We sell home appliances through retail chains and need our own robot vacuum and mop with a lidar turret, for flats with hard floors and short carpet.
The charging dock and the wall adapter already exist and stay as they are.

1. Volume: 100,000 a year.
2. Cost: no more than 80 euro each, ex works, with packing.
3. Size: the rigid body must turn on the spot between chair legs 400 mm apart and pass under furniture 110 mm clear. If it wedges under something lower, it must notice.
4. Mass: no more than 4 kg empty; people carry it upstairs.
5. Driving: 0.3 m/s, and over door sills up to 20 mm high.
6. Cleaning: 3 kPa of suction, and dirt swept out from along skirting boards.
7. Power: 14.4 V battery, 40 W at most, and 1.5 hours of normal cleaning on a charge.
8. Capacity: at least 300 ml of dust and 200 ml of water, together up to 0.35 kg. The user empties and fills it without tools and without turning the robot over. The tank must not leak when it is out.
9. Contact: it must notice a touch of 5 N from ahead or on its front flanks, and tell left from right.
10. Stairs: it must stop at an edge at full speed.
11. Top: wiping with a household cloth must not leave visible scratches.
12. Dock: two sprung contacts, 67 mm apart, 38 mm behind the robot's front edge. They reach 12 mm above the floor and give 19 V, 1 A. The dock's beacon is infrared at 38 kHz.
13. Adapter: 19 V, 1 A, with a 5.5 x 2.1 mm plug.
14. Surroundings: indoors, 5 to 35 °C, with hair, grit and wet floors.

## Design

## What the loads come to

I plan for 3.2 kg empty and 3.55 kg with a full bin, or 34.8 N. The hard cases are a sill with a full bin, a stair edge at 0.3 m/s, and hair in every bearing near the floor.

## A body that turns in its own circle

| Choice | Options | Result |
|---|---|---|
| Plan | Round, or square in front | Corners that turn inside 400 mm allow a square front only 283 mm wide. Round gives 340 mm with room to spare. |
| Lidar | Turret, or a slot round the body | A slot leaves the top standing on thin posts. A turret takes the height to 97 mm, within 110. |
| Dust and water | One box at the rear, or two boxes | Two need a second latch and opening, and the top is taken by lidar and glass. One box wins on cost. |
| Balance | Nose weight, or a rear caster | A rear caster would stand where the mop runs. |

The drive wheels sit on the centre line, 230 mm apart, with a caster in front. The top is 3 mm toughened glass against scratches. It weighs 0.53 kg, which the mass limit allows.

## Keeping the nose down

The bin's load sits about 110 mm behind the axle. I estimate the empty robot's centre of mass 21 mm ahead of the axle. A full bin moves it to (3.2 × 21 − 0.35 × 110) / 3.55 = 8 mm ahead.

That holds only with four steel plates over the caster, 0.36 kg at 116 mm. Without them the full robot balances 4 mm behind the axle and its nose can lift.

## Wheels that reach down, and a mop that stays down

Each wheel hangs on an arm pivoted 64 mm away and drops 28 mm. A tension spring of about 13.4 N, 46 mm above the pivot, presses the tyre down with 13.4 × 46 / 62 = 10 N. The empty robot puts about 12.8 N on each wheel before brush and mop take their share. Without the mop the arms therefore rest on their upper stops; with it, the pad takes what the springs leave. A spring above 12.8 N at the tyre would lift the body and the mop with it.

## What each drive needs

| Drive | Needs | Has |
|---|---|---|
| Wheel, carpet | 34.8 N × 0.15 × 33 mm / 2 = 0.09 N m | 0.15 N m rated |
| Wheel, 15 mm step, full | 16.2 N × 27.7 mm = 0.45 N m | 0.5 N m peak |
| Main roller | 0.2 kg deck: 2 N × 0.5 × 19 mm = 0.019 N m | 0.05 N m rated |
| Side brush | 3 tufts × 0.05 N (assumed) × 73 mm = 0.011 N m | 0.02 N m rated |

Three spur stages give the wheels 51:1, so 87 rpm needs about 4,400 rpm from a small brushed motor. Brushless motors would last longer, but the cost limit decides against them here.

At peak the last mesh carries 0.5 N m / 17.6 mm = 28 N. Over a 5 mm face at module 0.8, with a form factor of 0.3, that is 24 MPa; acetal yields near 65, and the output wheel's PA6, once moist, near 40. The axle's 3.5 mm square, drilled for its screw, sees about 60 MPa in torsion, which is low for steel.

The roller turns at 1,000 rpm through 9:1. Its driven end runs in a sealed ball bearing, and its other end in an acetal block behind a hair shield. The side brushes turn at 150 rpm, slowly enough for plain bearings.

## Dirt path and water path

The roller rides on a deck that swings 4° down and 7° up, so it follows the floor. A silicone bellows joins its throat to the bin. Air passes the pleated filter, then a foam gasket, the bought 24 W blower and a grille on the left.

Water leaves through a self-closing valve, which a spigot opens as the bin goes in. A small pump feeds the mop's trough.

## Touch, edges and wedging

The bumper slides back 5 mm and also swings about its nose. A blow from ahead trips both end switches, and one on a flank trips its own. Two springs hold it out with about 2 N, and 4 N at the stop. The turret's guard slides back 1.5 mm onto a switch when furniture catches it.

The front edge sensors look down 21 mm ahead of the caster's roller when it trails. After reversing it is only 10 mm until the caster has swung round, so the robot must pull away slowly. With a grip of 0.5 on the driven wheels, and some of their load shifting to the caster, braking from 0.3 m/s takes about 13 mm. That leaves 8 mm, or under 30 ms, for the electronics. Below a grip of about 0.5 × 13 / 21 = 0.3, which a wet floor may give, braking alone uses up the 21 mm; the sensors must then look further ahead. After reversing, the controller must hold the robot to 0.15 m/s for the first 50 mm, in which the caster swings round: braking then takes 13 / 4 = 3 mm and leaves 7 mm, or about 45 ms.

## Materials and processes at 100,000 a year

| Pieces | Material | Process | What it asks of the shape |
|---|---|---|---|
| Chassis, shell, bumper | ABS | Injection moulding | Walls near 2 mm, 0.6° draft |
| Wheel arms, brush deck | PA6-GF30 | Injection moulding | Stiff, to hold gear centres and pivots |
| Wheel and roller gears | Acetal and PA6 in turn | Injection moulding | Thin webs, teeth in one mould half |
| Bin tub, top, lid | PC | Injection moulding | Tub and top split at a level seam and bonded |
| Tyres | Natural rubber | Pressed | Studs on the hub key them |
| Bellows | Silicone | Pressed | Stripped off its core |
| Axles, caster stem | Steel C10C | Cold heading | Collar or head upset from the wire |
| Nose weights | Galvanised steel | Blanking | Four flat 2.5 mm plates |
| Roller tube | ABS | Sawn from extruded tube | Constant section |
| Gaskets | Foam | Die cutting | Flat |

Cost also shapes the parts. One motor pinion serves four places. Both side brush drives are alike; the right one's socket has its poles reversed, so both sweep inward.

## Power and wiring

Four 18650 cells in series give 14.4 V and 2.6 Ah, or 37 Wh. The pack lies ahead of the axle, above a hatch in the underside. Lidar, blower, pump, motors, switches and pack are bought.

Leads run above the works to sockets on one main board. Unlike leads that reach each other's sockets differ in plug series or pin count. With a 2 mm plug like the edge sensors', the wall sensor's lead would also fit the socket of the right side's edge sensor, and the swap could hide a stair; so it has a 1.5 mm plug. The reed switch has a 1.25 mm plug, as its lead would otherwise fit the right bumper switch's socket. Lidar, turret switch and key leads have slack, so the shell can be lifted and unplugged.

The roller's motor driver is limited to 1.5 A. At 2 A it might reach 156 °C, against 150 allowed. At 1.5 A it makes (1.5 / 2)² = 0.56 of the heat, so even in air of 60 °C it should stay near 60 + 0.56 × 96 = 114 °C. The roller's peak torque is then 0.075 N m, still about four times its need.

## Building and servicing it

Wheel modules, brush drives, deck, caster and bin are built aside. The first four go into the open chassis, then the boards and the bin. The shell, carrying glass and lidar, closes it with six screws from below. Bumper, roller guard, battery and side brushes follow.

The user pulls the bin with thumb and fingers, and unclips the roller guard. Side brushes need one screw each and the battery hatch two. A wheel module lifts out upward once bumper, shell and main board are off and its four screws are out; for the right one, the wall sensor's board must come off too.

## Check against the brief

| Need | Verdict |
|---|---|
| Cost | Not costed; that must be done before release. Brushed motors, shared gears, one bin and blanked weights serve it. |
| Size | Met: turns in a 342 mm circle, rubber strip included, of 400 allowed; 97 mm high, of 110 |
| Noticing a wedge | To be tested from ahead. In reverse or in a turn the guard doesn't slide; how the controller tells a wedge from encoders and lidar has to be worked out |
| Mass | Met: 3.2 kg planned, of 4 allowed |
| Speed | Met: π × 66 mm × 87 rpm = 0.3 m/s |
| 20 mm sill | Missed: the nose's ramp ends at 15.4 mm, so a sharp step above 15 mm stops it. The 15 mm climb is to be tested. The ramp must rise past 20 mm, which makes it steeper and moves the bumper's rubber and the window's lower edge up, and the wheels need more peak torque: 16.2 N × 30.3 mm = 0.49 N m leaves no margin. Whether nose and tyres then climb 20 mm is to be tested. |
| Suction | Blower rated 3 kPa, with nothing over for losses; to be tested at the roller, and a stronger one chosen if it falls short |
| Skirting | Bristles pass the side by 10 mm and so reach the wall; pickup to be tested |
| 14.4 V battery | Met: 4 × 3.6 V = 14.4 V |
| 40 W | To be tested; the blower leaves 16 W for the rest. With every motor at its limit the pack would give 7.8 A × 14.4 V = 112 W, so the controller must limit the total, by slowing the blower first and then the other motors |
| 1.5 hours | To be tested: 37 Wh / 25 W = 1.5 h, with no margin, so the pack needs cells of more than 2.6 Ah; under 1 h at full suction |
| Capacity | Met: about 400 ml gross of dust, 240 ml of water |
| Emptying | Met: the bin slides out at the rear, and latch, lid and fill plug open by hand |
| Leaks | To be tested; an open 0.8 mm air hole in the fill plug might drip when the bin is tipped, so the plug has slit lips instead, which let air in and shut against water |
| 5 N touch | About 4 N from ahead, plus the switch levers; to be tested, flanks too |
| Stairs | Forwards: to be tested, on a wet floor too, where the sensors may have to look further ahead. In reverse: missed, as no sensor looks down at the rear. Two more edge sensors must look down behind the wheels, outside the mop; their place has to be worked out, and a test must show that the robot doesn't tip as it brakes with a full bin over the edge |
| Scratches | To be tested |
| Dock | Pads (67 mm apart, 10.6 mm up) and infrared receivers fit. To be tested: the bumper's strip, 9 mm up, presses the contacts down 3 mm in passing |
| Adapter | Met: 5.5 × 2.1 mm jack, rated 24 V and 2 A for the 19 V and 1 A |
| Surroundings | To be tested |

Two weak spots remain. The strip that hooks the bumper under the chassis may yield at a side push of about 15 N, so it must be made thicker or of a stronger plastic. Most gear pins are pressed into one half of their case and have 0.05 mm of play in the other, so the two hole patterns must agree closely. Both are to be tested before production, and so is the heat of the roller's driver.

The model below doesn't have the higher ramp, the stronger wheel drives, the rear edge sensors, the cells of higher capacity and the stronger bumper strip yet. We can't release it until the stair sensing is put right, as people could be hurt, nor until it clears your sills and tests show that the tank stays tight.

design.py (build123d, millimetres) builds the pieces and their assembly, and ends with product, the parts list, where each made piece names the folder of its shop programs. Its other words: bodies: what moves as one, the first standing still; joins: how the copies of a body hold; joints: a tree, each at 0 in the pose drawn; holds_by: the pair that keeps a setting, or hand, or load; stops: copies that meet at the end of a range; couples: gears, screws, belts and cables; followers: pushed along until they touch; rolls: how it runs on the floor; springs: their two ends; cables: drawn only; order: each copy with the way it comes from, and how far; show: about six seconds of the product at work; along: threaded on before the wire is fixed; bends: pressed aside as the other moves; limbs: a latch, tab or flap that bends as part of its piece; yearly: how many are made in a year; spec: the ratings, loads, sizes and flows of such a product; drives: what moves each axis; tools: tool points with their payload. Part 1 of 5:

FILE: design.py
"""Robot vacuum and mop with a lidar turret. x forward, y left, z up; the origin lies on the floor under the centre."""
from math import acos, atan2, cos, degrees, hypot, pi, radians, sin, tan

from build123d import *


def polar(radius, angle, centre=(0, 0)):
    return centre[0] + radius * cos(radians(angle)), centre[1] + radius * sin(radians(angle))


def swung(point, angle, centre=(0, 0)):
    """The point, turned anticlockwise about the centre."""
    x, y = point[0] - centre[0], point[1] - centre[1]
    return polar(hypot(x, y), degrees(atan2(y, x)) + angle, centre)


def both(*points):
    """Each point, and its twin on the other side."""
    return [(x, side * y) for x, y in points for side in (1, -1)]


def closed(*half):
    """A symmetric outline from its left half."""
    return [*half, *((x, -y) for x, y in reversed(half))]


# ---- Mouldings and screws
WALL, CASE_WALL, RIB = 2, 1.8, 1.2
DRAFT = 0.6
LEAN = tan(radians(DRAFT))
FAR = 200
PILOT, BOSS, CLEAR = 2.3, 6, 3.2                     # thread-forming screw 2.9
SMALL_PILOT, SMALL_BOSS, SMALL_CLEAR = 1.75, 4.6, 2.4  # thread-forming screw 2.2
HEAD_ROOM, HEAD_SEAT = 6.6, 13.8                     # counterbores in the underside
PRESS, PIN_PRESS, LIGHT_PRESS, RUN = 0.05, 0.03, 0.015, 0.15   # on the diameter; polycarbonate and filled nylon take only a light press
BOARD = 1.6

# ---- Body
RADIUS = 170
UNDERSIDE, FLOOR, SKIRT, SEAM, CEILING, TOP = 11, 13, 19, 30, 71.5, 74
SHELL_END, BUMPER_END, BUMPER_FOOT, BUMPER_TRAVEL = -9, -2, 16.5, 5
BUMPER_SWAY = BUMPER_TRAVEL / 2
INNER_CENTRE, INNER_R = (-BUMPER_SWAY, 0), 163.8     # the wall behind the bumper leaves it room to go back, and to sway to either side
LEDGE = 71.7
GLASS_D, GLASS_T = 312, 3
NUBS = (100, 180, 260)
WINDOW_ARC, WINDOW_STEP, WINDOW_R = 79, 73, 168.4
WINDOW_LOW, WINDOW_SILL, WINDOW_HEAD = 21.5, 28.5, 53
APERTURES = [(-78, -68), (-40, -25), (-7, 7), (25, 40), (68, 78)]
APERTURE_Z, LIP_TAPER = (36, 48), 26
RUBBER_ARC, RUBBER_Z, RUBBER_R = 71.5, (20, 26), 169
BEZEL_ANGLE, BEZEL_W, BEZEL_TOP, PANEL_BACK = 117, 57, 46.5, 165.9
RECESS, RECESS_Z, RECESS_R, BEZEL_PANEL = (-10, 23.5), (22, 44.5), 164, 1.6
ROCKER_AT, JACK_AT, PORT_Z = -2.5, 15.5, 33
ROCKER_CUT, JACK_CUT = (9, 13), (9, 11)              # KCD11 rocker; square DC jack for a 5.5 x 2.1 plug
BAY_HALF, BAY_TOP, BAY_CORNER = 129.5, 65, 9
TURRET, TURRET_R, TURRET_TOP, TURRET_HOLE = (49, 0), 37, 97, 78
TURRET_WINDOW, TURRET_POSTS, POST_W = (78.5, 87.5), (0, 120, 240), 3.5
CAP_D, CAP_T = 65, 0.5
KEY, KEY_SIZE, RING_SIZE, LAMP = (127, 0), (22, 45), (26, 49), (105, 0)

# ---- Fixings of the body
WELL_Z, WELL_R, GUARD_SCREW_R = 70, 47, 42
GUARD_FOOT, GUARD_EAR_TOP, TURRET_TRAVEL = WELL_Z - WALL - CASE_WALL, WELL_Z - WALL - 0.1, 1.5
GUARD_SCREWS = [polar(GUARD_SCREW_R, a, TURRET) for a in TURRET_POSTS]
SHELL_POSTS, POST_TOP = both((87.5, 126), (-25, 153), (-86, 132)), 58
STRIP_SCREWS, STRIP_SEAT, STRIP_BOSS = [polar(165, side * a) for a in (18, 50, 82) for side in (1, -1)], 14.8, (16.8, 22.2)
GUIDE_PEG, END_PEG, STRIP_PEG_D, STRIP_FOOT = (149, 35), (2, 154), 4, 9
BUMPER_PIVOT, BUMPER_YAW = (GUIDE_PEG[0], 0), degrees(BUMPER_SWAY / END_PEG[1])
SPRING_Y, SPRING_SEAT, SPRING_END, BUMPER_SPRING_D = 26, 146, 163, 7
SWITCH_PITCH, SWITCH_T, LEVER_PRESSED = 6.5, 5.8, 5.3   # D2F microswitch; its lever trips 6.8 +- 1.5 from the holes
LEVER_PIVOT, LEVER_SWING, SWITCH_PILOT, SWITCH_PEG = (4.4, -5.4), 13.8, 1.6, 1.9
BUMP_SWITCH, BUMP_SWITCH_Z = (END_PEG[0] - STRIP_PEG_D / 2 - BUMPER_TRAVEL - LEVER_PRESSED - 0.1, 150.6), 18.5
BUMP_SCREWS, BUMP_PEGS = (both((BUMP_SWITCH[0], BUMP_SWITCH[1] + way * SWITCH_PITCH / 2)) for way in (1, -1))
GUARD_FINGER, FINGER_R, TURRET_SWITCH_Z = (-7.5, 55.7), 1.5, 62.8
TURRET_SWITCH = (TURRET[0] + GUARD_FINGER[0] - FINGER_R - TURRET_TRAVEL - LEVER_PRESSED - 0.1, GUARD_FINGER[1])
TURRET_SWITCH_SCREW, TURRET_SWITCH_PEG = ((TURRET_SWITCH[0], TURRET_SWITCH[1] + way * SWITCH_PITCH / 2) for way in (1, -1))
TURRET_SPRING_D, TURRET_SPRING_X = 3.2, (TURRET[0] - WELL_R + 0.6, TURRET[0] - TURRET_R - 0.25)
KEY_BOARD_Z, KEY_SCREWS, KEY_SWITCHES, TACT_H = 62, both((KEY[0], 30.5)), both((KEY[0], 11)), 5
KEY_BOARD, KEY_TRAVEL = (-26, 12, -36, 36), 0.4
KEY_FLANGE = (CEILING - KEY_TRAVEL - RIB, CEILING - KEY_TRAVEL)

# ---- Gears
FINE, COARSE, PINION, SHIFT, BACKLASH = 0.5, 0.8, 12, 0.3, 0.12
FIRST_TEETH, SECOND_TEETH, OUTPUT_TEETH, ROLLER_TEETH, SIDE_TEETH = 50, 40, 44, 26, 44
GEAR_PIN, GEAR_FOOT, CASE_DEPTH, WEB = 2, 2.1, 12.6, 1.8
COVER_TOP = CASE_DEPTH + CASE_WALL
PIN_L, PIP, PIP_END = 16, 4.6, 1                       # gear pins lie in blind holes; pips give them a longer seat
ARM_PIN_Z, CASE_PIN_Z, SIDE_PIN_Z = (-0.9, -0.9 + PIN_L), (0.8, 0.8 + PIN_L), (-0.9, 13.1)
GEAR_LEVELS = [(3.3, 6.5), (7.9, 11.9), (2.4, 7.4)]   # faces of the first, second and last wheel

# ---- Wheel modules. In an arm's own frame x runs forward from the axle and z outboard from the motor's face.
TYRE_D, TYRE_W, RIM_D, TRACK, LUGS, STUDS, TYRE_STRETCH = 66, 17, 56, 230, 24, 6, 0.6
AXLE_Z, ARM_Y = TYRE_D / 2, 124.5
SECOND_AT = COARSE * (PINION + OUTPUT_TEETH) / 2
FIRST_AT = SECOND_AT + COARSE * (PINION + SECOND_TEETH) / 2
MOTOR_AT = FIRST_AT + FINE * (PINION + FIRST_TEETH) / 2
PIVOT, PIVOT_PIN, PIVOT_PIN_L, PIVOT_SEAT, ARM_DROP = (62, 17), 4, 10, 7, 25
HORN, HORN_R, HORN_STOP = (69, 63), 3.5, 45.4
ANCHOR, ANCHOR_D, WHEEL_SPRING_D, HOOK_PEG = (-14, 131.5), 5, 8, 4
ARM_OUTLINE = [(0, 0, 21), (SECOND_AT, 0, 19.6), (60, 8.2, 5.2), (60, -8.2, 5.2)]
ARM_SCREWS = both((13, 19.2), (36, 16.3))
AXLE_D, AXLE_HEX, AXLE_SQUARE, BUSH_D, BUSH_L = 5, 6, 3.5, 8, 4   # ISO 2795 bush 5 x 8 x 4
AXLE_STEPS, AXLE_JOURNAL = (-15.5, -5.5, 2, 8.2, 12.2), AXLE_D - 0.04
HUB_SEAT = AXLE_STEPS[0] - 0.2   # proud of the axle's end, so that the screw clamps the hub on the shoulder
HUB_WAIST, HUB_PRESS = (HUB_SEAT + AXLE_STEPS[1]) / 2, 0.09
BUSHES, AXLE_THREAD, AXLE_TAP, AXLE_DRILL = (-4.5, 8.4), 2, 4.4, 5.4
MOTOR_TAGS, MOTOR_TAP, MOTOR_SHAFT, MOTOR_BOSS, ENCODER_CAP = (8.5, -8.5), 4, 2, (6.4, 1.6), 7.5
WHEEL_CAN, WHEEL_MOTOR_L, WHEEL_MOTOR_PITCH = 24.4, 30.8, 17      # size 370 can
HOUSING_INSIDE = [(-36.5, 105), (39, 105), (39, 85), (74.5, 85), (74.5, 132), (67, 141.3), (-36.5, 141.3)]
HOUSING_FOOT, HOUSING_ROOF = 16, 56.6
HOUSING_SCREWS = [(26, 98), (70, 78.2), (42.5, 148.1), (-43.5, 135)]
LIFT_SWITCH, WHEEL_LEAD, LEAD_SWING = (HORN_STOP - LEVER_PRESSED, 117.2), (MOTOR_AT, 91.9), 12
LIFT_SCREW, LIFT_PEG = ((LIFT_SWITCH[0], LIFT_SWITCH[1] + way * SWITCH_PITCH / 2) for way in (-1, 1))

# ---- Brush deck
ROLLER, ROLLER_D, ROLLER_HALF, TUBE_D, SHIELD_R = (-18, 19), 38, 72, 18, 13
DECK_PIVOT, DECK_LIFT, DECK_DROP, DECK_ARM_Y, TRUNNION = (32, 16), 7, 4, 22, 4
DECK_HALF, DECK_REACH, DECK_FOOT, ARCH_R, DECK_PILOT = 78.5, 25, 6, 22.5, 8.5
THROAT_HALF, THROAT_Z, THROAT_END, THROAT_BEAD = 36, (20, 39), -44, (64, 1.2, 1)   # the bead: long, thick, high
DECK_OPENING = (-48, 11, -97, 82)
DECK_STOP = (swung(ROLLER, -DECK_LIFT, DECK_PIVOT)[0], 45)
DECK_STOP_Z = swung(ROLLER, -DECK_LIFT, DECK_PIVOT)[1] + ARCH_R
TRAIN_ANGLE = 41
IDLER_AT = COARSE * ROLLER_TEETH
DECK_FIRST_AT = IDLER_AT + COARSE * (PINION + ROLLER_TEETH) / 2
DECK_MOTOR_AT = DECK_FIRST_AT + FINE * (PINION + FIRST_TEETH) / 2
CASE_SCREWS, CASE_COVER_SCREWS = both((19.5, 15.5)), both((46, 13.8))
CASE_OUTLINE = [(0, 0, 14), (19.5, 15, 3.4), (19.5, -15, 3.4), (DECK_FIRST_AT, 0, 16.6), (52, 8.2, 5.2), (52, -8.2, 5.2)]
ROLLER_CAN, ROLLER_MOTOR_L, ROLLER_MOTOR_PITCH = 27.7, 32.6, 16   # size 365 can
ROLLER_SHAFT, ROLLER_BOSS = 2.3, (8, 2.6)
BEARING_BORE, BEARING_D, BEARING_Z = 12, 18, (0.8, 4.8)           # ball bearing 6701-2RS
ROLLER_SQUARE, ROLLER_GRIP, GUARD_BAR_Y, GUARD_CLIP_Y = 7, 4.6, 25, 52
GUARD_LUG, FINGER_DISH = (16, 16), (30.5, 20, 17)                 # to x, wide; the dish's roof
SADDLE_Y, CAP_SCREW_PITCH, SADDLE_TOP = 27, 10, 18.1
CAP_SCREWS = both(*((DECK_PIVOT[0] + way * CAP_SCREW_PITCH / 2, SADDLE_Y) for way in (1, -1)))

# ---- Side brushes
SIDE_HUB, SIDE_HEADING, BRUSH_TURN, BRISTLE_R, BRUSH_Z = (91.5, 107), -65, 20, 73, 6.4
SIDE_STEP = FINE * (PINION + SIDE_TEETH) / 2
SIDE_R, SIDE_EARS, SIDE_EAR_Z = 13.7, [*both((8.5, 16.9)), (59, 0)], 10.6
SIDE_SCREWS = both(*((SIDE_HUB[0] + x, SIDE_HUB[1] + y) for x, y in (swung(ear, SIDE_HEADING) for ear in SIDE_EARS)))
SIDE_CAN, SIDE_MOTOR_L, SIDE_MOTOR_PITCH, SIDE_SQUARE = 24.4, 18.5, 16, 5   # size 320 can
SIDE_PIPS = both(*(polar(k * SIDE_STEP, SIDE_HEADING, SIDE_HUB) for k in (1, 2)))
SIDE_LEVELS, SIDE_FACE, BRUSH_SEAT, BRUSH_WEB, HUB_PIN_L = (2.2, 5.6, 9), 3, 6.1, 1.2, 12

# ---- Caster, battery, pads, speaker
CASTER, TRAIL, CASTER_D, CASTER_WELL, CASTER_CEILING, CASTER_BOSS_TOP = (121, 0), 6, 17, 36, 25, 34
STEM_D, STEM_FOOT, FORK_ROOF, FORK_R, CASTER_PIN, CASTER_HALF = 4, 17.5, 19, 16.6, 3, 6.2
BATTERY, BATTERY_SIZE, BATTERY_CEILING = (68, 0), (37.5, 134, 19.5), 34   # four 18650 cells, two by two
BATTERY_PLUG, PLUG_CUT, PLUG_PITCH, PLUG_Z = (54, 48), (6.2, 15.2), 5, 40.5   # in a dome of the pocket, above the cells
HATCH_SCREWS, HATCH_EAR_Z = [(42, 0), (94, 0)], 15.6
PAD, PAD_SIZE, PAD_T, PAD_FACE, PAD_SCREW_X, PAD_FLANGE = (132, 33.5), (14, 14), 0.8, 10.6, -12.5, 20
SPEAKER, SPEAKER_D = (30, 58), 28
WEIGHT, WEIGHT_T, WEIGHTS, WEIGHT_SCREWS, WEIGHT_Z = (91, 142, -46, 46), 2.5, 4, both((135, 19.5)), CASTER_CEILING + WALL

# ---- Boards and sensors
MAIN_Z, MAIN_SCREWS = 40, both((60, 75.5), (106, 26))
MAIN_OUTLINE = [(42, 80), (96, 80), (96, 44), (130, 44), (130, -44), (96, -44), (96, -80), (42, -80), (42, 36), (61.5, 36), (61.5, 60), (42, 60)]
EYES, WALL_EYE = [((149, 0), 0), (polar(150.5, 32.5), 32.5), (polar(150.5, -32.5), -32.5)], ((33.5, -150.3), -90)
EYE_Z, EYE_KEY, EYE_BOARD, WALL_BOARD, WALL_OPTICS = 38, -5.4, (-6, 9.5, -14.5, 14.5), (-6, 6.5, -9.5, 17), (7, 13.4)   # receiver and lamp face the bumper's opening
EYE_POSTS = [*EYES, WALL_EYE]
CLIFFS = [(polar(148.5, 23), 23), (polar(148.5, -23), -23), ((18, 150.2), 90), ((18, -150.2), -90)]   # the front pair leads the caster by 21
CLIFF_SIZE, CLIFF_RIM, CLIFF_TOP, CLIFF_BOARD, CLIFF_OPTICS = (10, 19), 20, 21.5, (11.5, 21), 3.6
LENS_SIZE, LENS_WEDGE, LENS_Z = (6.9, 6), 25, UNDERSIDE + RIB
LIDAR_Z, LIDAR_SCREWS = 62, both((80, 30), (12, 22))
LIDAR_MOTOR, BELT_Z, BELT_D, HEAD_PULLEY, MOTOR_PULLEY, PULLEY_TOP = (4, 0), 64.7, 1.5, 57, 8, 66.6
REED, MAGNET, MAGNET_D, MAGNET_T = (-95, 61), (-89.5, -95), 6, 3

# ---- Air and water
BAY_NOSE, BAY_SHOULDER, BAY_WALL, BAY_FLOOR_END = -56.5, -82.5, 2.6, -122
BAY_OUTLINE = closed((BAY_NOSE, 46), (BAY_SHOULDER, 46), (BAY_SHOULDER, 113), (-111, BAY_HALF), (-FAR, BAY_HALF))
FAN, FAN_FACE, FAN_D, FAN_INLET = (85, 42), -76, 54, 22
GASKET_D, GASKET_T, GASKET_SEAT = 38, 5, -80.6   # the bin squeezes the foam by 30 %
FAN_SCREWS, FAN_EAR_Z = [(-65, 54), (-46, 108)], 36
FAN_OUTLET, FAN_OUTLET_END, DUCT_END_R, FOAM_T = (-75, -55, 20, 40), 116, 159, 5
PUMP, PUMP_Z, PUMP_SCREWS, PUMP_EAR_Z, DRIP = (-65, -70), 20, [(-62, -55.5), (-51, -88)], 22, (-74.5, -53)
HOSE_D, HOSE_BORE, HOSE_BEND_Z, NIPPLE_D, NIPPLE_BORE = 5, 3, 40, 3.4, 1.8
PUMP_TOP, PUMP_PORTS = 31, [(-60, PUMP[1] + way * 4.5) for way in (-1, 1)]   # in, out
SPIGOT, SPIGOT_SHOULDER, SPIGOT_TIP, SPIGOT_D, SPIGOT_BORE = (-76.7, PUMP[1]), 23, -90, 4, 1.4

# ---- Bin
BIN_FOOT, BIN_SEAM, BIN_TOP, BIN_R = 13.2, 45, 64.7, 169.6
BIN_LIP_ARC, BIN_LIP_FOOT = (128, 140), 11.5
BIN_NOSE, BIN_SHOULDER, BIN_NOSE_HALF = -58, -84, 46
BIN_OUTLINE = closed((BIN_NOSE, BIN_NOSE_HALF), (BIN_SHOULDER, BIN_NOSE_HALF), (BIN_SHOULDER, 113), (-111.5, 129), (-FAR, 129))
TANK_Y, FILTER_Y, FILTER_T, PREFILTER_T, FILTER_FRAME = -32, 70, 16, 4, 1.5
FILTER_X, FILTER_Z = (-146, BIN_SHOULDER - WALL), (BIN_FOOT + WALL, 57)   # the filter's tunnel
FILTER_BAND, FILTER_GAP, FILTER_STOP = 3, 2.15, 4   # the tunnel squeezes the foam band by 28 to 38 %
INLET_HALF, INLET_Z = 33, (22, 37)
LID_HINGE, LID_HALF, LID_REAR, LID_RIGHT, LID_SEAT, LID_OPEN = (-63, 62.5), 43.4, -139, -27, 60, 100
LID_PIN, LID_BORE, LID_MAGNET, LID_MAGNET_D = 2, 11, (-129, -12), 8
SCOOP, SCOOP_FLOOR, LID_TAB = (-134, -114, -50, LID_RIGHT - 0.1), 54.5, 7
TONGUE, TONGUE_H, TANK_WALL, GLUE_LINE = 0.8, 1.5, 2.4, 0.1
RAIL, RAIL_TOP, GRIP, GRIP_HALF, GRIP_LIP, GRIP_ROOF = 2.4, 15, -150, 20, 24, 30
LATCH, LATCH_HALF, LATCH_BACK, LATCH_TRAVEL, LATCH_PLATE = (-152.5, 0), 13, -161, 3, 57
LATCH_THUMB, LATCH_FRONT, LATCH_POST, LATCH_POST_TOP = (50.5, 52.1), LATCH[0] + 6.3, 6.4, 61
LATCH_WELL, LATCH_FOOT, LATCH_RAMP, LATCH_STROKE = 11.6, 36, 25, LATCH_THUMB[0] - BIN_SEAM - WALL
FILLER, FILLER_D, VALVE_D = (-114, -72), 14, 8
MOP_R, MOP_FRONT, MOP_T, MOP_SQUEEZE, MOP_RAMP = 148, -50, 3, 1, 30
MOP_TONGUE, MOP_HOOK_Y, MOP_HOOK_W, MOP_HOOK_FOOT = (MOP_FRONT - 4, 9.2), 122, 8, 7.5
MOP_PEGS, MOP_PEG_D, MOP_SEAT = [(-138, 0), *both((-98, 98))], 9.2, BIN_FOOT + 1.5


# ======================================================================== Sketches and features
def outline(points, radius=0, inset=0):
    with BuildSketch() as sketch:
        Polygon(*points, align=None)
        if inset:
            offset(amount=-inset, kind=Kind.INTERSECTION)
        if radius:
            fillet(sketch.vertices(), radius)
    return sketch.sketch


def rect(x0, x1, y0, y1, radius=0):
    return outline([(x0, y0), (x1, y0), (x1, y1), (x0, y1)], radius)


def plates(size, centres=((0, 0),), radius=0, angle=0, grow=0):
    with BuildSketch() as sketch:
        with Locations(*centres):
            Rectangle(size[0] + 2 * grow, size[1] + 2 * grow, rotation=angle)
        if radius:
            fillet(sketch.vertices(), radius)
    return sketch.sketch


def discs(d, centres=((0, 0),)):
    with BuildSketch() as sketch:
        with Locations(*centres):
            Circle(d / 2)
    return sketch.sketch


def slots(d, *ends):
    with BuildSketch() as sketch:
        for (x0, y0), (x1, y1) in ends:
            with Locations(((x0 + x1) / 2, (y0 + y1) / 2)):
                SlotCenterToCenter(hypot(x1 - x0, y1 - y0), d, rotation=degrees(atan2(y1 - y0, x1 - x0)))
    return sketch.sketch


def oval(size, centre=(0, 0), grow=0):
    half = (size[1] - size[0]) / 2
    return slots(size[0] + 2 * grow, ((centre[0], centre[1] - half), (centre[0], centre[1] + half)))


def wrapped(circles, inset=0):
    """The outline of a band stretched round circles (x, y, radius)."""
    circles = [(x, y, r - inset) for x, y, r in circles]
    reach = lambda c, a: c[0] * cos(radians(a)) + c[1] * sin(radians(a)) + c[2]
    outermost = [max(circles, key=lambda c: reach(c, a + 0.1)) for a in range(360)]
    chain = [c for c, before in zip(outermost, outermost[-1:] + outermost) if c != before]
    normals = [degrees(atan2(b[1] - a[1], b[0] - a[0]) - acos((a[2] - b[2]) / hypot(b[0] - a[0], b[1] - a[1]))) for a, b in zip(chain, chain[1:] + chain)]
    with BuildSketch() as sketch:
        with BuildLine():
            for a, b, start, end in zip(chain, chain[1:] + chain, normals[-1:] + normals, normals):
                CenterArc(a[:2], a[2], start, (end - start) % 360)
                Line(polar(a[2], end, a), polar(b[2], end, b))
        make_face()
    return sketch.sketch


def hexagon(across):
    return outline([polar(across / 2 / cos(pi / 6), 60 * k) for k in range(6)])


def teeth(module, count, shift, on_axis):
    """Spur teeth, 20 degrees, with either a tooth or a gap on the x axis."""
    pitch, involute, step = module * count / 2, lambda a: tan(a) - a, 360 / count
    base, root, tip = pitch * cos(radians(20)), pitch - (1.25 - shift) * module, pitch + (1 + shift) * module
    thick = module * (pi / 2 + 2 * shift * tan(radians(20)) - BACKLASH / 2)
    half = lambda r: degrees(thick / 2 / pitch + involute(radians(20)) - involute(acos(min(base / r, 1))))
    flank, edges = (max(base, root), (max(base, root) + tip) / 2, tip), []
    for a in ((k + (0 if on_axis else 0.5)) * step for k in range(count)):
        for way in (-1, 1):
            edges.append(Edge.make_three_point_arc(*(polar(r, a + way * half(r)) for r in flank)))
            if root < base:
                edges.append(Edge.make_line(polar(root, a + way * half(base)), polar(base, a + way * half(base))))
        edges.append(Edge.make_three_point_arc(*(polar(tip, a + way * half(tip)) for way in (-1, 0, 1))))
        edges.append(Edge.make_three_point_arc(*(polar(root, a + turn) for turn in (half(root), step / 2, step - half(root)))))
    return Face(Wire(edges))


def prisms(sketch, start, end, draft=DRAFT, plane=Plane.XY):
    """The sketch, extruded along the plane's normal; it narrows toward the end by the draft (a negative draft widens it)."""
    way, solids = Vector(0, 0, end - start), []
    for face in sketch.faces():
        solid = Solid.extrude(face.moved(Location((0, 0, start))), way)
        if draft:
            sides = [f for f in solid.faces() if abs(f.normal_at().Z) < 0.5]
            solid = solid.draft(sides, Plane((0, 0, start), z_dir=way), draft)
        solids.append(solid.transform_shape(plane.reverse_transform))
    return solids


def pad(sketch, start, end, draft=DRAFT, plane=Plane.XY):
    add(prisms(sketch, start, end, draft, plane))


def pocket(sketch, start, end, draft=DRAFT, plane=Plane.XY):
    add(prisms(sketch, start, end, draft, plane), mode=Mode.SUBTRACT)


def trim(sketch, start, end, draft=DRAFT, plane=Plane.XY):
    add(prisms(sketch, start, end, draft, plane), mode=Mode.INTERSECT)


def cores(d, centres, start, end, plane=Plane.XY, lead=0):
    """The room of cored holes, with a lead-in at their start."""
    section = [(0, start), (d / 2 + lead, start), *([(d / 2, start + (lead if end > start else -lead))] if lead else []), (d / 2, end), (0, end)]
    return [turned(section, centre).transform_shape(plane.reverse_transform) for centre in centres]


def pilots(d, centres, start, end, plane=Plane.XY, lead=0.3):
    """The room of deep cored holes: they have that diameter half way, and narrow toward the end."""
    taper, step = abs(end - start) * LEAN / 2, lead if end > start else -lead
    section = [(0, start), (d / 2 + taper + lead, start), *([(d / 2 + taper, start + step)] if lead else []), (d / 2 - taper, end), (0, end)]
    return [turned(section, centre).transform_shape(plane.reverse_transform) for centre in centres]


def holes(d, centres, start, end, plane=Plane.XY, lead=0):
    add(cores(d, centres, start, end, plane, lead), mode=Mode.SUBTRACT)


def pads(*features):
    add([solid for feature in features for solid in feature])


def pockets(*features):
    add([solid for feature in features for solid in feature], mode=Mode.SUBTRACT)


def turned(profile, centre=(0, 0), arc=(0, 360)):
    """A profile of (radius, z), revolved about an upright axis."""
    plane = Plane((*centre, 0), x_dir=(*polar(1, arc[0]), 0), z_dir=(*polar(1, arc[0] - 90), 0))
    return Solid.revolve(plane * outline(profile).face(), arc[1] - arc[0], Axis((*centre, 0), (0, 0, 1)))


def band(r0, r1, z0, z1, arc, flare=0.06):
    """A piece of a ring that is higher at r1 than at r0, so that it draws from a mould that opens along x."""
    rise = abs(r1 - r0) * flare
    return turned([(r0, z0), (r1, z0 - rise), (r1, z1 + rise), (r0, z1)], arc=arc)


def facing(angle, origin=(0, 0, 0)):
    """An upright plane whose normal points outward at that angle; its y is the height."""
    return Plane(origin, x_dir=(*polar(1, angle + 90), 0), z_dir=(*polar(1, angle), 0))


SIDE_VIEW = Plane.XZ   # (x, z); its normal is -y
FRONT_VIEW = Plane.YZ  # (y, z); its normal is +x


# ======================================================================== Top shell, glass, turret, key
SHELL_REAR = [(0, SKIRT), (RADIUS, SKIRT), (169.4, 72), (166.8, 76.6), (165.4, 76.6), (162.4, 73.5), (155, 73.5), (154.5, TOP), (0, TOP)]
SHELL_REAR_ROOM = [(0, 0), (168.2, 0), (167.45, 71.5), (165.9, 74.2), (163.3, CEILING), (0, CEILING)]
SHELL_FRONT = [(0, SEAM), (INNER_R, SEAM), (163.4, 68), (161.4, LEDGE), (154.3, LEDGE), (154.2, TOP), (0, TOP)]
SHELL_FRONT_ROOM = [(0, 0), (162.1, 0), (161.4, 67.6), (160.2, LEDGE - WALL), (152.3, LEDGE - WALL), (152.2, CEILING), (0, CEILING)]
SHELL_RIBS = [(-160, -58, 20, BAY_TOP), (-150, -58, 58, BAY_TOP + 2), (-128, -88, 100, BAY_TOP), (-44, 136, 61, 69)]  # from x, to x, y, foot


def bay_mouth(inset=0):
    """The opening for the bin, seen from behind."""
    with BuildSketch() as sketch:
        add(outline(closed((0, BAY_HALF + 0.5 - inset), (BAY_TOP - inset, BAY_HALF - inset))).rotate(Axis.Z, 90))
        fillet(sketch.vertices().group_by(Axis.Y)[-1], BAY_CORNER - inset)
    return sketch.sketch


def eye_notch(eye, board):
    """The room that an eye board needs in the wall ahead of it."""
    (centre, angle), (_, _, left, right) = eye, board
    return rect(-3, 19, left - 1, right + 1).moved(Location(centre, angle))


def make_top_shell():
    catch, (wall_x, wall_y), seat = LATCH_BACK - 2.4, WALL_EYE[0], TURRET_SPRING_X[0]
    with BuildPart() as shell:
        add(turned(SHELL_REAR))
        trim(rect(-FAR, SHELL_END, -FAR, FAR), SKIRT, 80)
        with BuildPart():
            add(turned(SHELL_FRONT, INNER_CENTRE))
            trim(rect(SHELL_END - 1, FAR, -FAR, FAR), 0, 80, 0)
        with BuildPart(mode=Mode.SUBTRACT):
            add(turned(SHELL_REAR_ROOM))
            trim(rect(-FAR, SHELL_END - WALL, -FAR, FAR), 0, 80)
        with BuildPart(mode=Mode.SUBTRACT):
            add(turned(SHELL_FRONT_ROOM, INNER_CENTRE))
            trim(rect(SHELL_END - 2 * WALL, FAR, -FAR, FAR), 0, 80, 0)
        # Openings in the wall: bin, switch bezel, exhaust grille
        pockets(prisms(bay_mouth(), -90, -FAR, 0, FRONT_VIEW),
                *(prisms(plates((20, BEZEL_W), [polar(165, a)], angle=a), SKIRT - 1, BEZEL_TOP) for a in (BEZEL_ANGLE, -BEZEL_ANGLE)))
        # Behind the bumper: notches for the eyes and springs, and a fin between the wall eye's lamp and receiver
        pockets(*(prisms(eye_notch(eye, EYE_BOARD), SEAM - 1, 49) for eye in EYES), prisms(eye_notch(WALL_EYE, WALL_BOARD), SEAM - 1, 49),
                prisms(plates((20, BUMPER_SPRING_D + 4.2), both((160, SPRING_Y))), SEAM - 1, SEAM + 4.2))
        pad(plates((RIB + 0.4, 7), [(wall_x + sum(WALL_OPTICS) / 2, wall_y - 2.4)]), LEDGE - WALL + 0.3, EYE_Z + BOARD + 0.3)
        # Nubs that centre the glass
        pad(discs(4, [polar(GLASS_D / 2 + 2.4, a) for a in NUBS]), 73, TOP + 1.3, 12)
        # Ribs that stiffen the top and guide the bin, the latch's catch, the brush deck's stop
        pads(*(prisms(plates((x1 - x0, RIB + 0.2), both(((x0 + x1) / 2, y))), CEILING, foot) for x0, x1, y, foot in SHELL_RIBS),
             prisms(plates((RIB + 0.2, 310), [(-44, 0)]), CEILING, 68),
             prisms(rect(catch, LATCH_BACK + 0.1, -LATCH_HALF, LATCH_HALF), CEILING, BAY_TOP),
             prisms(discs(8, [DECK_STOP]), CEILING, DECK_STOP_Z))
        # Ribs close the gap between wall and catch; with the wall they make one ramp that presses the latch down
        with BuildPart():
            pad(plates((5.4, RIB + 0.2), [(catch - 2.2, y) for y in range(-12, 13, 6)]), TOP + 1, BAY_TOP)
            add(turned(SHELL_REAR), mode=Mode.INTERSECT)
        pocket(outline([(catch + 1, BAY_TOP - tan(radians(LATCH_RAMP))), (catch - 8, BAY_TOP + 8 * tan(radians(LATCH_RAMP))), (catch - 8, BAY_TOP - 1)]),
               -LATCH_HALF - 0.5, LATCH_HALF + 0.5, 0, SIDE_VIEW)
        # Well of the turret; bosses for guard, lidar, key board and the screws from below
        pads(prisms(discs(2 * (WELL_R + WALL), [TURRET]), CEILING, WELL_Z - WALL, 2),
             prisms(discs(BOSS, LIDAR_SCREWS), WELL_Z - WALL, LIDAR_Z),
             prisms(discs(BOSS, KEY_SCREWS), CEILING, KEY_BOARD_Z + BOARD), prisms(discs(BOSS + 0.4, SHELL_POSTS), CEILING, POST_TOP))
        pocket(discs(2 * WELL_R, [TURRET]), TOP, WELL_Z, 2)
        # The guard slides on three spigots; cradle of its spring, and posts of its switch
        pads(prisms(discs(SMALL_BOSS + 0.2, GUARD_SCREWS), WELL_Z, TOP - 0.4), prisms(discs(SMALL_BOSS, GUARD_SCREWS), WELL_Z - WALL, GUARD_FOOT - 0.1, 0),
             prisms(rect(seat - 1.5, seat + 6, -3, 3), WELL_Z, TOP - 0.4),
             prisms(discs(SMALL_BOSS, [TURRET_SWITCH_SCREW, TURRET_SWITCH_PEG]), CEILING, TURRET_SWITCH_Z + SWITCH_T),
             prisms(slots(3, (TURRET_SWITCH_SCREW, TURRET_SWITCH_PEG)), CEILING, TURRET_SWITCH_Z + SWITCH_T),
             prisms(discs(SWITCH_PEG, [TURRET_SWITCH_PEG]), TURRET_SWITCH_Z + SWITCH_T, TURRET_SWITCH_Z + SWITCH_T - 3, 0))
        pockets(prisms(slots(2 * TURRET_R + 1, (TURRET, (TURRET[0] - TURRET_TRAVEL, 0))), WELL_Z - WALL, WELL_Z),
                prisms(plates((7, TURRET_SPRING_D + 0.3), [(seat + 3.5, 0)]), WELL_Z, TOP, -DRAFT),
                pilots(SWITCH_PILOT, [TURRET_SWITCH_SCREW], TURRET_SWITCH_Z + SWITCH_T, TOP - 0.6),
                pilots(SMALL_PILOT, GUARD_SCREWS, GUARD_FOOT - 0.1, TOP - 0.4), pilots(PILOT, LIDAR_SCREWS, LIDAR_Z, WELL_Z),
                pilots(PILOT, KEY_SCREWS, KEY_BOARD_Z + BOARD, CEILING + 0.7), pilots(PILOT, SHELL_POSTS, POST_TOP, 71),
                prisms(discs(5, [DECK_STOP]), DECK_STOP_Z, CEILING))
        # Holes for the key and the status lamp
        pockets(prisms(oval(KEY_SIZE, KEY, 0.35), CEILING, TOP, 0), cores(5, [LAMP], TOP, CEILING))
    return shell.part


def make_glass():
    with BuildPart() as glass:
        pad(discs(GLASS_D), 0, GLASS_T, 0)
        holes(TURRET_HOLE, [TURRET], 0, GLASS_T)
        pocket(oval(RING_SIZE, KEY, 0.5), 0, GLASS_T, 0)
        chamfer(glass.faces().sort_by(Axis.Z)[-1].edges(), 0.4)
    return glass.part


GUARD_ROOM = [(0, 60), (35.4, 60), (34.8, 92.6), (33.4, 94.7), (0, 94.7)]


def make_turret_guard():
    """Hangs under the shell on three slotted ears. Low furniture pushes it back against a spring, and its finger presses a switch."""
    low, high = TURRET_WINDOW
    ears = [polar(GUARD_SCREW_R, a) for a in TURRET_POSTS]
    corner = (high - low) / 2
    end = degrees((POST_W / 2 + corner) / TURRET_R)
    with BuildPart() as guard:
        add(turned([(0, GUARD_FOOT), (TURRET_R + 0.3, GUARD_FOOT), (TURRET_R - 0.2, 93.5), (34.5, TURRET_TOP), (0, TURRET_TOP)]))
        pads(*(prisms(wrapped([(x, y, 4.5), (x + TURRET_TRAVEL, y, 4.5), (*polar(30, a), 6)]), GUARD_FOOT, GUARD_EAR_TOP, 0) for (x, y), a in zip(ears, TURRET_POSTS)),
             prisms(wrapped([(*GUARD_FINGER, FINGER_R), (-3, 33, 3.5)]), GUARD_FOOT, GUARD_EAR_TOP, 0))
        add(turned(GUARD_ROOM), mode=Mode.SUBTRACT)
        pocket(slots(SMALL_BOSS + 2 * RUN, *(((x + RUN, y), (x + TURRET_TRAVEL - RUN, y)) for x, y in ears)), GUARD_FOOT, GUARD_EAR_TOP, 0)
        holes(CAP_D + 0.3, [(0, 0)], TURRET_TOP, TURRET_TOP - CAP_T)
        for post in TURRET_POSTS:
            add(turned([(30, low), (40, low), (40, high), (30, high)], arc=(post + end, post + 120 - end)), mode=Mode.SUBTRACT)
            for angle in (post + end, post - end):
                holes(2 * corner, [(0, low + corner)], 30, 40, facing(angle))
    return guard.part


def make_turret_cap():
    with BuildPart() as cap:
        pad(discs(CAP_D), 0, CAP_T, 0)
    return cap.part


def make_light_ring():
    with BuildPart() as ring:
        pad(oval(RING_SIZE), 0, GLASS_T + 0.3, 2)
        chamfer(ring.faces().sort_by(Axis.Z)[-1].edges(), 0.5)
        pocket(oval(KEY_SIZE, grow=0.35), 0, GLASS_T + 1)
    return ring.part


def make_key():
    """Rests on its two switches; each end presses one, and the middle rib lands on the board."""
    face, (foot, flange) = TOP + GLASS_T + 0.3, KEY_FLANGE
    switch_top = KEY_BOARD_Z + BOARD + TACT_H
    with BuildPart() as key:
        pad(oval(KEY_SIZE), flange, face)
        fillet(key.faces().sort_by(Axis.Z)[-1].edges(), 0.5)
        pad(oval(KEY_SIZE, grow=1.6), foot, flange)
        pocket(oval(KEY_SIZE, grow=-1.5), foot, face - 1.6)
        pad(discs(2.6, [(0, y) for _, y in KEY_SWITCHES]), face - 1, switch_top)
        pad(plates((14, 1.6)), face - 1, KEY_BOARD_Z + BOARD + KEY_TRAVEL)
    return key.part


# ======================================================================== Bumper
BUMPER_SECTION = [(166.8, BUMPER_FOOT), (RADIUS, BUMPER_FOOT + 0.2), (RADIUS, 72), (167.2, 77.2), (165.9, 77.15), (162.6, 73.85), (157.5, 73.5),
                  (157.5, 72.35), (167.8, 71.8), (167.8, 57), (166.8, 54)]


def window_bands(outer, gap=0):
    """The long band, and a tab under each end whose back runs out along x."""
    turn = degrees(gap / RADIUS)
    arc, step = WINDOW_ARC - turn, WINDOW_STEP + turn
    x, y = polar(RADIUS, WINDOW_STEP)
    with BuildPart() as bands:
        add([band(WINDOW_R, outer, WINDOW_LOW + gap, WINDOW_SILL + 2, ends) for ends in ((-arc, -step), (step, arc))])
        pocket(outline(closed((2 * x, y - 2 * x * LEAN), (0, y + 2 * x * LEAN))), 0, 80, 0)
        add(band(WINDOW_R, outer, WINDOW_SILL + gap, WINDOW_HEAD - gap, (-arc, arc)))
    return bands.part


def make_bumper():
    recess = window_bands(RADIUS + 1)
    with BuildPart() as bumper:
        add(turned(BUMPER_SECTION, arc=(-100, 100)))
        trim(rect(BUMPER_END, FAR, -FAR, FAR), 0, 80, 0)
        # Toward both ends the lip thins by the mould's draft
        over, under = BUMPER_SECTION[5:7], BUMPER_SECTION[7:9]
        for (a, b), away, tilt in ((over, 4, -DRAFT), (under, -4, DRAFT)):
            inner, outer = sorted((a, b))
            slope = (outer[1] - inner[1]) / (outer[0] - inner[0])
            inner, outer = (inner[0] - 2, inner[1] - 2 * slope), (outer[0] - 0.3, outer[1] - 0.3 * slope)
            ring = turned([inner, outer, (outer[0], outer[1] + away), (inner[0], outer[1] + away)], arc=(60, 300))
            add(ring.rotate(Axis((LIP_TAPER, 0, inner[1]), (0, 1, 0)), tilt), mode=Mode.SUBTRACT)
        # Inside: bosses for the lower strip, spring seats
        with BuildPart():
            pad(discs(4.8, STRIP_SCREWS), *STRIP_BOSS, 0)
            pads(*(prisms(rect(y - 2.5, y + 2.5, *STRIP_BOSS), x, x + 26, -DRAFT, FRONT_VIEW) for x, y in STRIP_SCREWS))
            pad(discs(BUMPER_SPRING_D, [(side * SPRING_Y, SEAM) for side in (1, -1)]), RADIUS, SPRING_END, DRAFT, FRONT_VIEW)
            pad(discs(4, [(side * SPRING_Y, SEAM) for side in (1, -1)]), SPRING_END, SPRING_END - 6, 2, FRONT_VIEW)
            trim(discs(2 * 167.4), 0, 80, 0)
        holes(SMALL_PILOT, STRIP_SCREWS, STRIP_BOSS[0] - 0.1, STRIP_BOSS[1] + 0.1, lead=0.4)
        add(recess, mode=Mode.SUBTRACT)
        add([band(166, RADIUS, *APERTURE_Z, arc) for arc in APERTURES], mode=Mode.SUBTRACT)
        add(band(RUBBER_R, RADIUS + 1, *RUBBER_Z, (-RUBBER_ARC, RUBBER_ARC)), mode=Mode.SUBTRACT)
    return bumper.part


def make_bumper_window():
    return window_bands(WINDOW_R + WALL, 0.15)


def make_bumper_rubber():
    low, high = RUBBER_Z[0] + 0.1, RUBBER_Z[1] - 0.1
    with BuildPart() as rubber:
        add(turned([(RUBBER_R, low), (170.5, low), (171, low + 0.6), (171, high - 0.6), (170.5, high), (RUBBER_R, high)], arc=(0.1 - RUBBER_ARC, RUBBER_ARC - 0.1)))
    return rubber.part


STRIP_SECTION = [(158, STRIP_FOOT), (162.5, STRIP_FOOT), (168.6, BUMPER_FOOT - 1.1), (168.6, BUMPER_FOOT - 0.1), (166.6, BUMPER_FOOT - 0.1), (161.5, UNDERSIDE - 0.3), (158, UNDERSIDE - 0.3)]


def make_bumper_strip():
    """Hooks the bumper under the chassis. The bumper slides and swings on its front pegs; each end peg floats in a window, and presses the switch of its side."""
    top, flange = BUMPER_FOOT - 0.1, UNDERSIDE - 0.3
    with BuildPart() as strip:
        add(turned(STRIP_SECTION, arc=(-100, 100)))
        pad(slots(8, *(((x, y), polar(157.5, degrees(atan2(y, x)))) for x, y in both(GUIDE_PEG, END_PEG))), STRIP_FOOT, flange, 0)
        with BuildPart():
            pad(discs(7.4, STRIP_SCREWS), STRIP_FOOT, BUMPER_FOOT)
            add(turned([(0, STRIP_FOOT), (162.4, STRIP_FOOT), (168.4, top - 1), (168.4, BUMPER_FOOT), (0, BUMPER_FOOT)]), mode=Mode.INTERSECT)
        pocket(discs(4.9, STRIP_SCREWS), STRIP_FOOT, STRIP_SEAT)
        trim(rect(BUMPER_END, FAR, -FAR, FAR), STRIP_FOOT, top)
        pads(prisms(discs(STRIP_PEG_D, both(GUIDE_PEG)), flange, FLOOR + 1), prisms(discs(STRIP_PEG_D, both(END_PEG)), flange, BUMP_SWITCH_Z + SWITCH_T - 1))
        with BuildPart():
            pad(discs(4.8, STRIP_SCREWS), top, STRIP_BOSS[0], 0)
            trim(discs(2 * 166.7), top, STRIP_BOSS[0], 0)
        holes(SMALL_CLEAR, STRIP_SCREWS, STRIP_SEAT, STRIP_BOSS[0])
    return strip.part


# ======================================================================== Side panels; x runs along the wall, y up, z outward from the robot's centre
def side_panel():
    """A panel that fills a notch of the shell; its flange stands behind the wall."""
    upright = Plane((0, 0, 0), x_dir=(0, 0, 1), z_dir=(0, 1, 0))
    with BuildPart() as panel:
        pad(rect(0.4 - BEZEL_W / 2, BEZEL_W / 2 - 0.4, SKIRT + 0.1, BEZEL_TOP - 0.15, 0.6), 160, RADIUS + 1, 0.5)
        trim(discs(2 * 169.7), 0, 80, 0, upright)
        with BuildPart():
            pad(rect(-BEZEL_W / 2 - 3, BEZEL_W / 2 + 3, SKIRT + 0.1, BEZEL_TOP + 3), 160, RADIUS, 0)
            trim(discs(2 * 167.5), 0, 80, 0, upright)
        pocket(discs(2 * PANEL_BACK), 0, 80, 0, upright)
    return panel.part


def make_switch_bezel():
    blank = side_panel()
    with BuildPart() as bezel:
        add(blank)
        pad(rect(RECESS[0] - 1.5, RECESS[1] + 1.5, RECESS_Z[0] - 1.5, RECESS_Z[1] + 1.5, 2.5), 166.5, RECESS_R - BEZEL_PANEL)
        pocket(rect(*RECESS, *RECESS_Z, 1.5), RECESS_R, RADIUS, -2)
        pocket(plates(ROCKER_CUT, [(ROCKER_AT, PORT_Z)]), RECESS_R, 160, 0)
        pocket(plates(JACK_CUT, [(JACK_AT, PORT_Z)]), RECESS_R, 160, 0)
    return bezel.part


def make_exhaust_grille():
    blank = side_panel()
    with BuildPart() as grille:
        add(blank)
        pocket(slots(2.6, *(((x, 24), (x, 41)) for x in range(-22, 8, 4))), RADIUS, 160, 1.5)
    return grille.part


# ======================================================================== Chassis
CHASSIS_REAR = [(0, UNDERSIDE), (161.5, UNDERSIDE), (169.7, 18), (169.7, SKIRT), (0, SKIRT)]
CHASSIS_REAR_ROOM = [(0, FLOOR), (160.7, FLOOR), (165.7, 17.3), (165.85, 31), (0, 31)]
CHASSIS_FRONT = [(0, UNDERSIDE), (158.5, UNDERSIDE), (INNER_R, 17), (INNER_R, SKIRT), (163.65, SEAM), (0, SEAM)]
CHASSIS_FRONT_ROOM = [(0, FLOOR), (157.7, FLOOR), (161.8, 17.7), (161.95, 31), (0, 31)]
ALL_HOUSING_SCREWS = both(*HOUSING_SCREWS)
PANEL_RIBS = [side * BEZEL_ANGLE + way * 10.2 for side in (1, -1) for way in (1, -1)]
SPRUE = (28, -50)

FLOOR_RIBS, FLOOR_RIB_TOP = [((31.5, 11), (47.5, 11)), ((12.5, 38), (47.5, 38)), ((88.5, 13), (107, 13)), ((-80.5, 113), (-41, 113)), ((-88, 118), (-62, 149))], 17.5
PAD_SCREWS = both((PAD[0] + PAD_SCREW_X, PAD[1]))


def battery_mouth(grow=0):
    with BuildSketch() as sketch:
        add(plates(BATTERY_SIZE, [BATTERY], 2 + grow, grow=1 + grow))
        add(slots(11 + 2 * grow, HATCH_SCREWS))
    return sketch.sketch


def throat_window():
    return rect(-THROAT_HALF - 1, THROAT_HALF + 1, THROAT_Z[0] - 1, THROAT_Z[1] + 1, 4)


def boss_way(x, y):
    """The room of a boss of the bumper as that is put on, pressed in, and swayed to either side."""
    swayed = [swung((x, y), way * BUMPER_YAW, BUMPER_PIVOT) for way in (1, -1)]
    return wrapped([(x + 13, y, 5.4), (x - BUMPER_TRAVEL, y, 4.2), *((u - BUMPER_SWAY, v, 4.3) for u, v in swayed)])


def mop_hook_windows():
    return plates((4.4, MOP_HOOK_W + 0.6), both((MOP_FRONT - 1.8, MOP_HOOK_Y)))
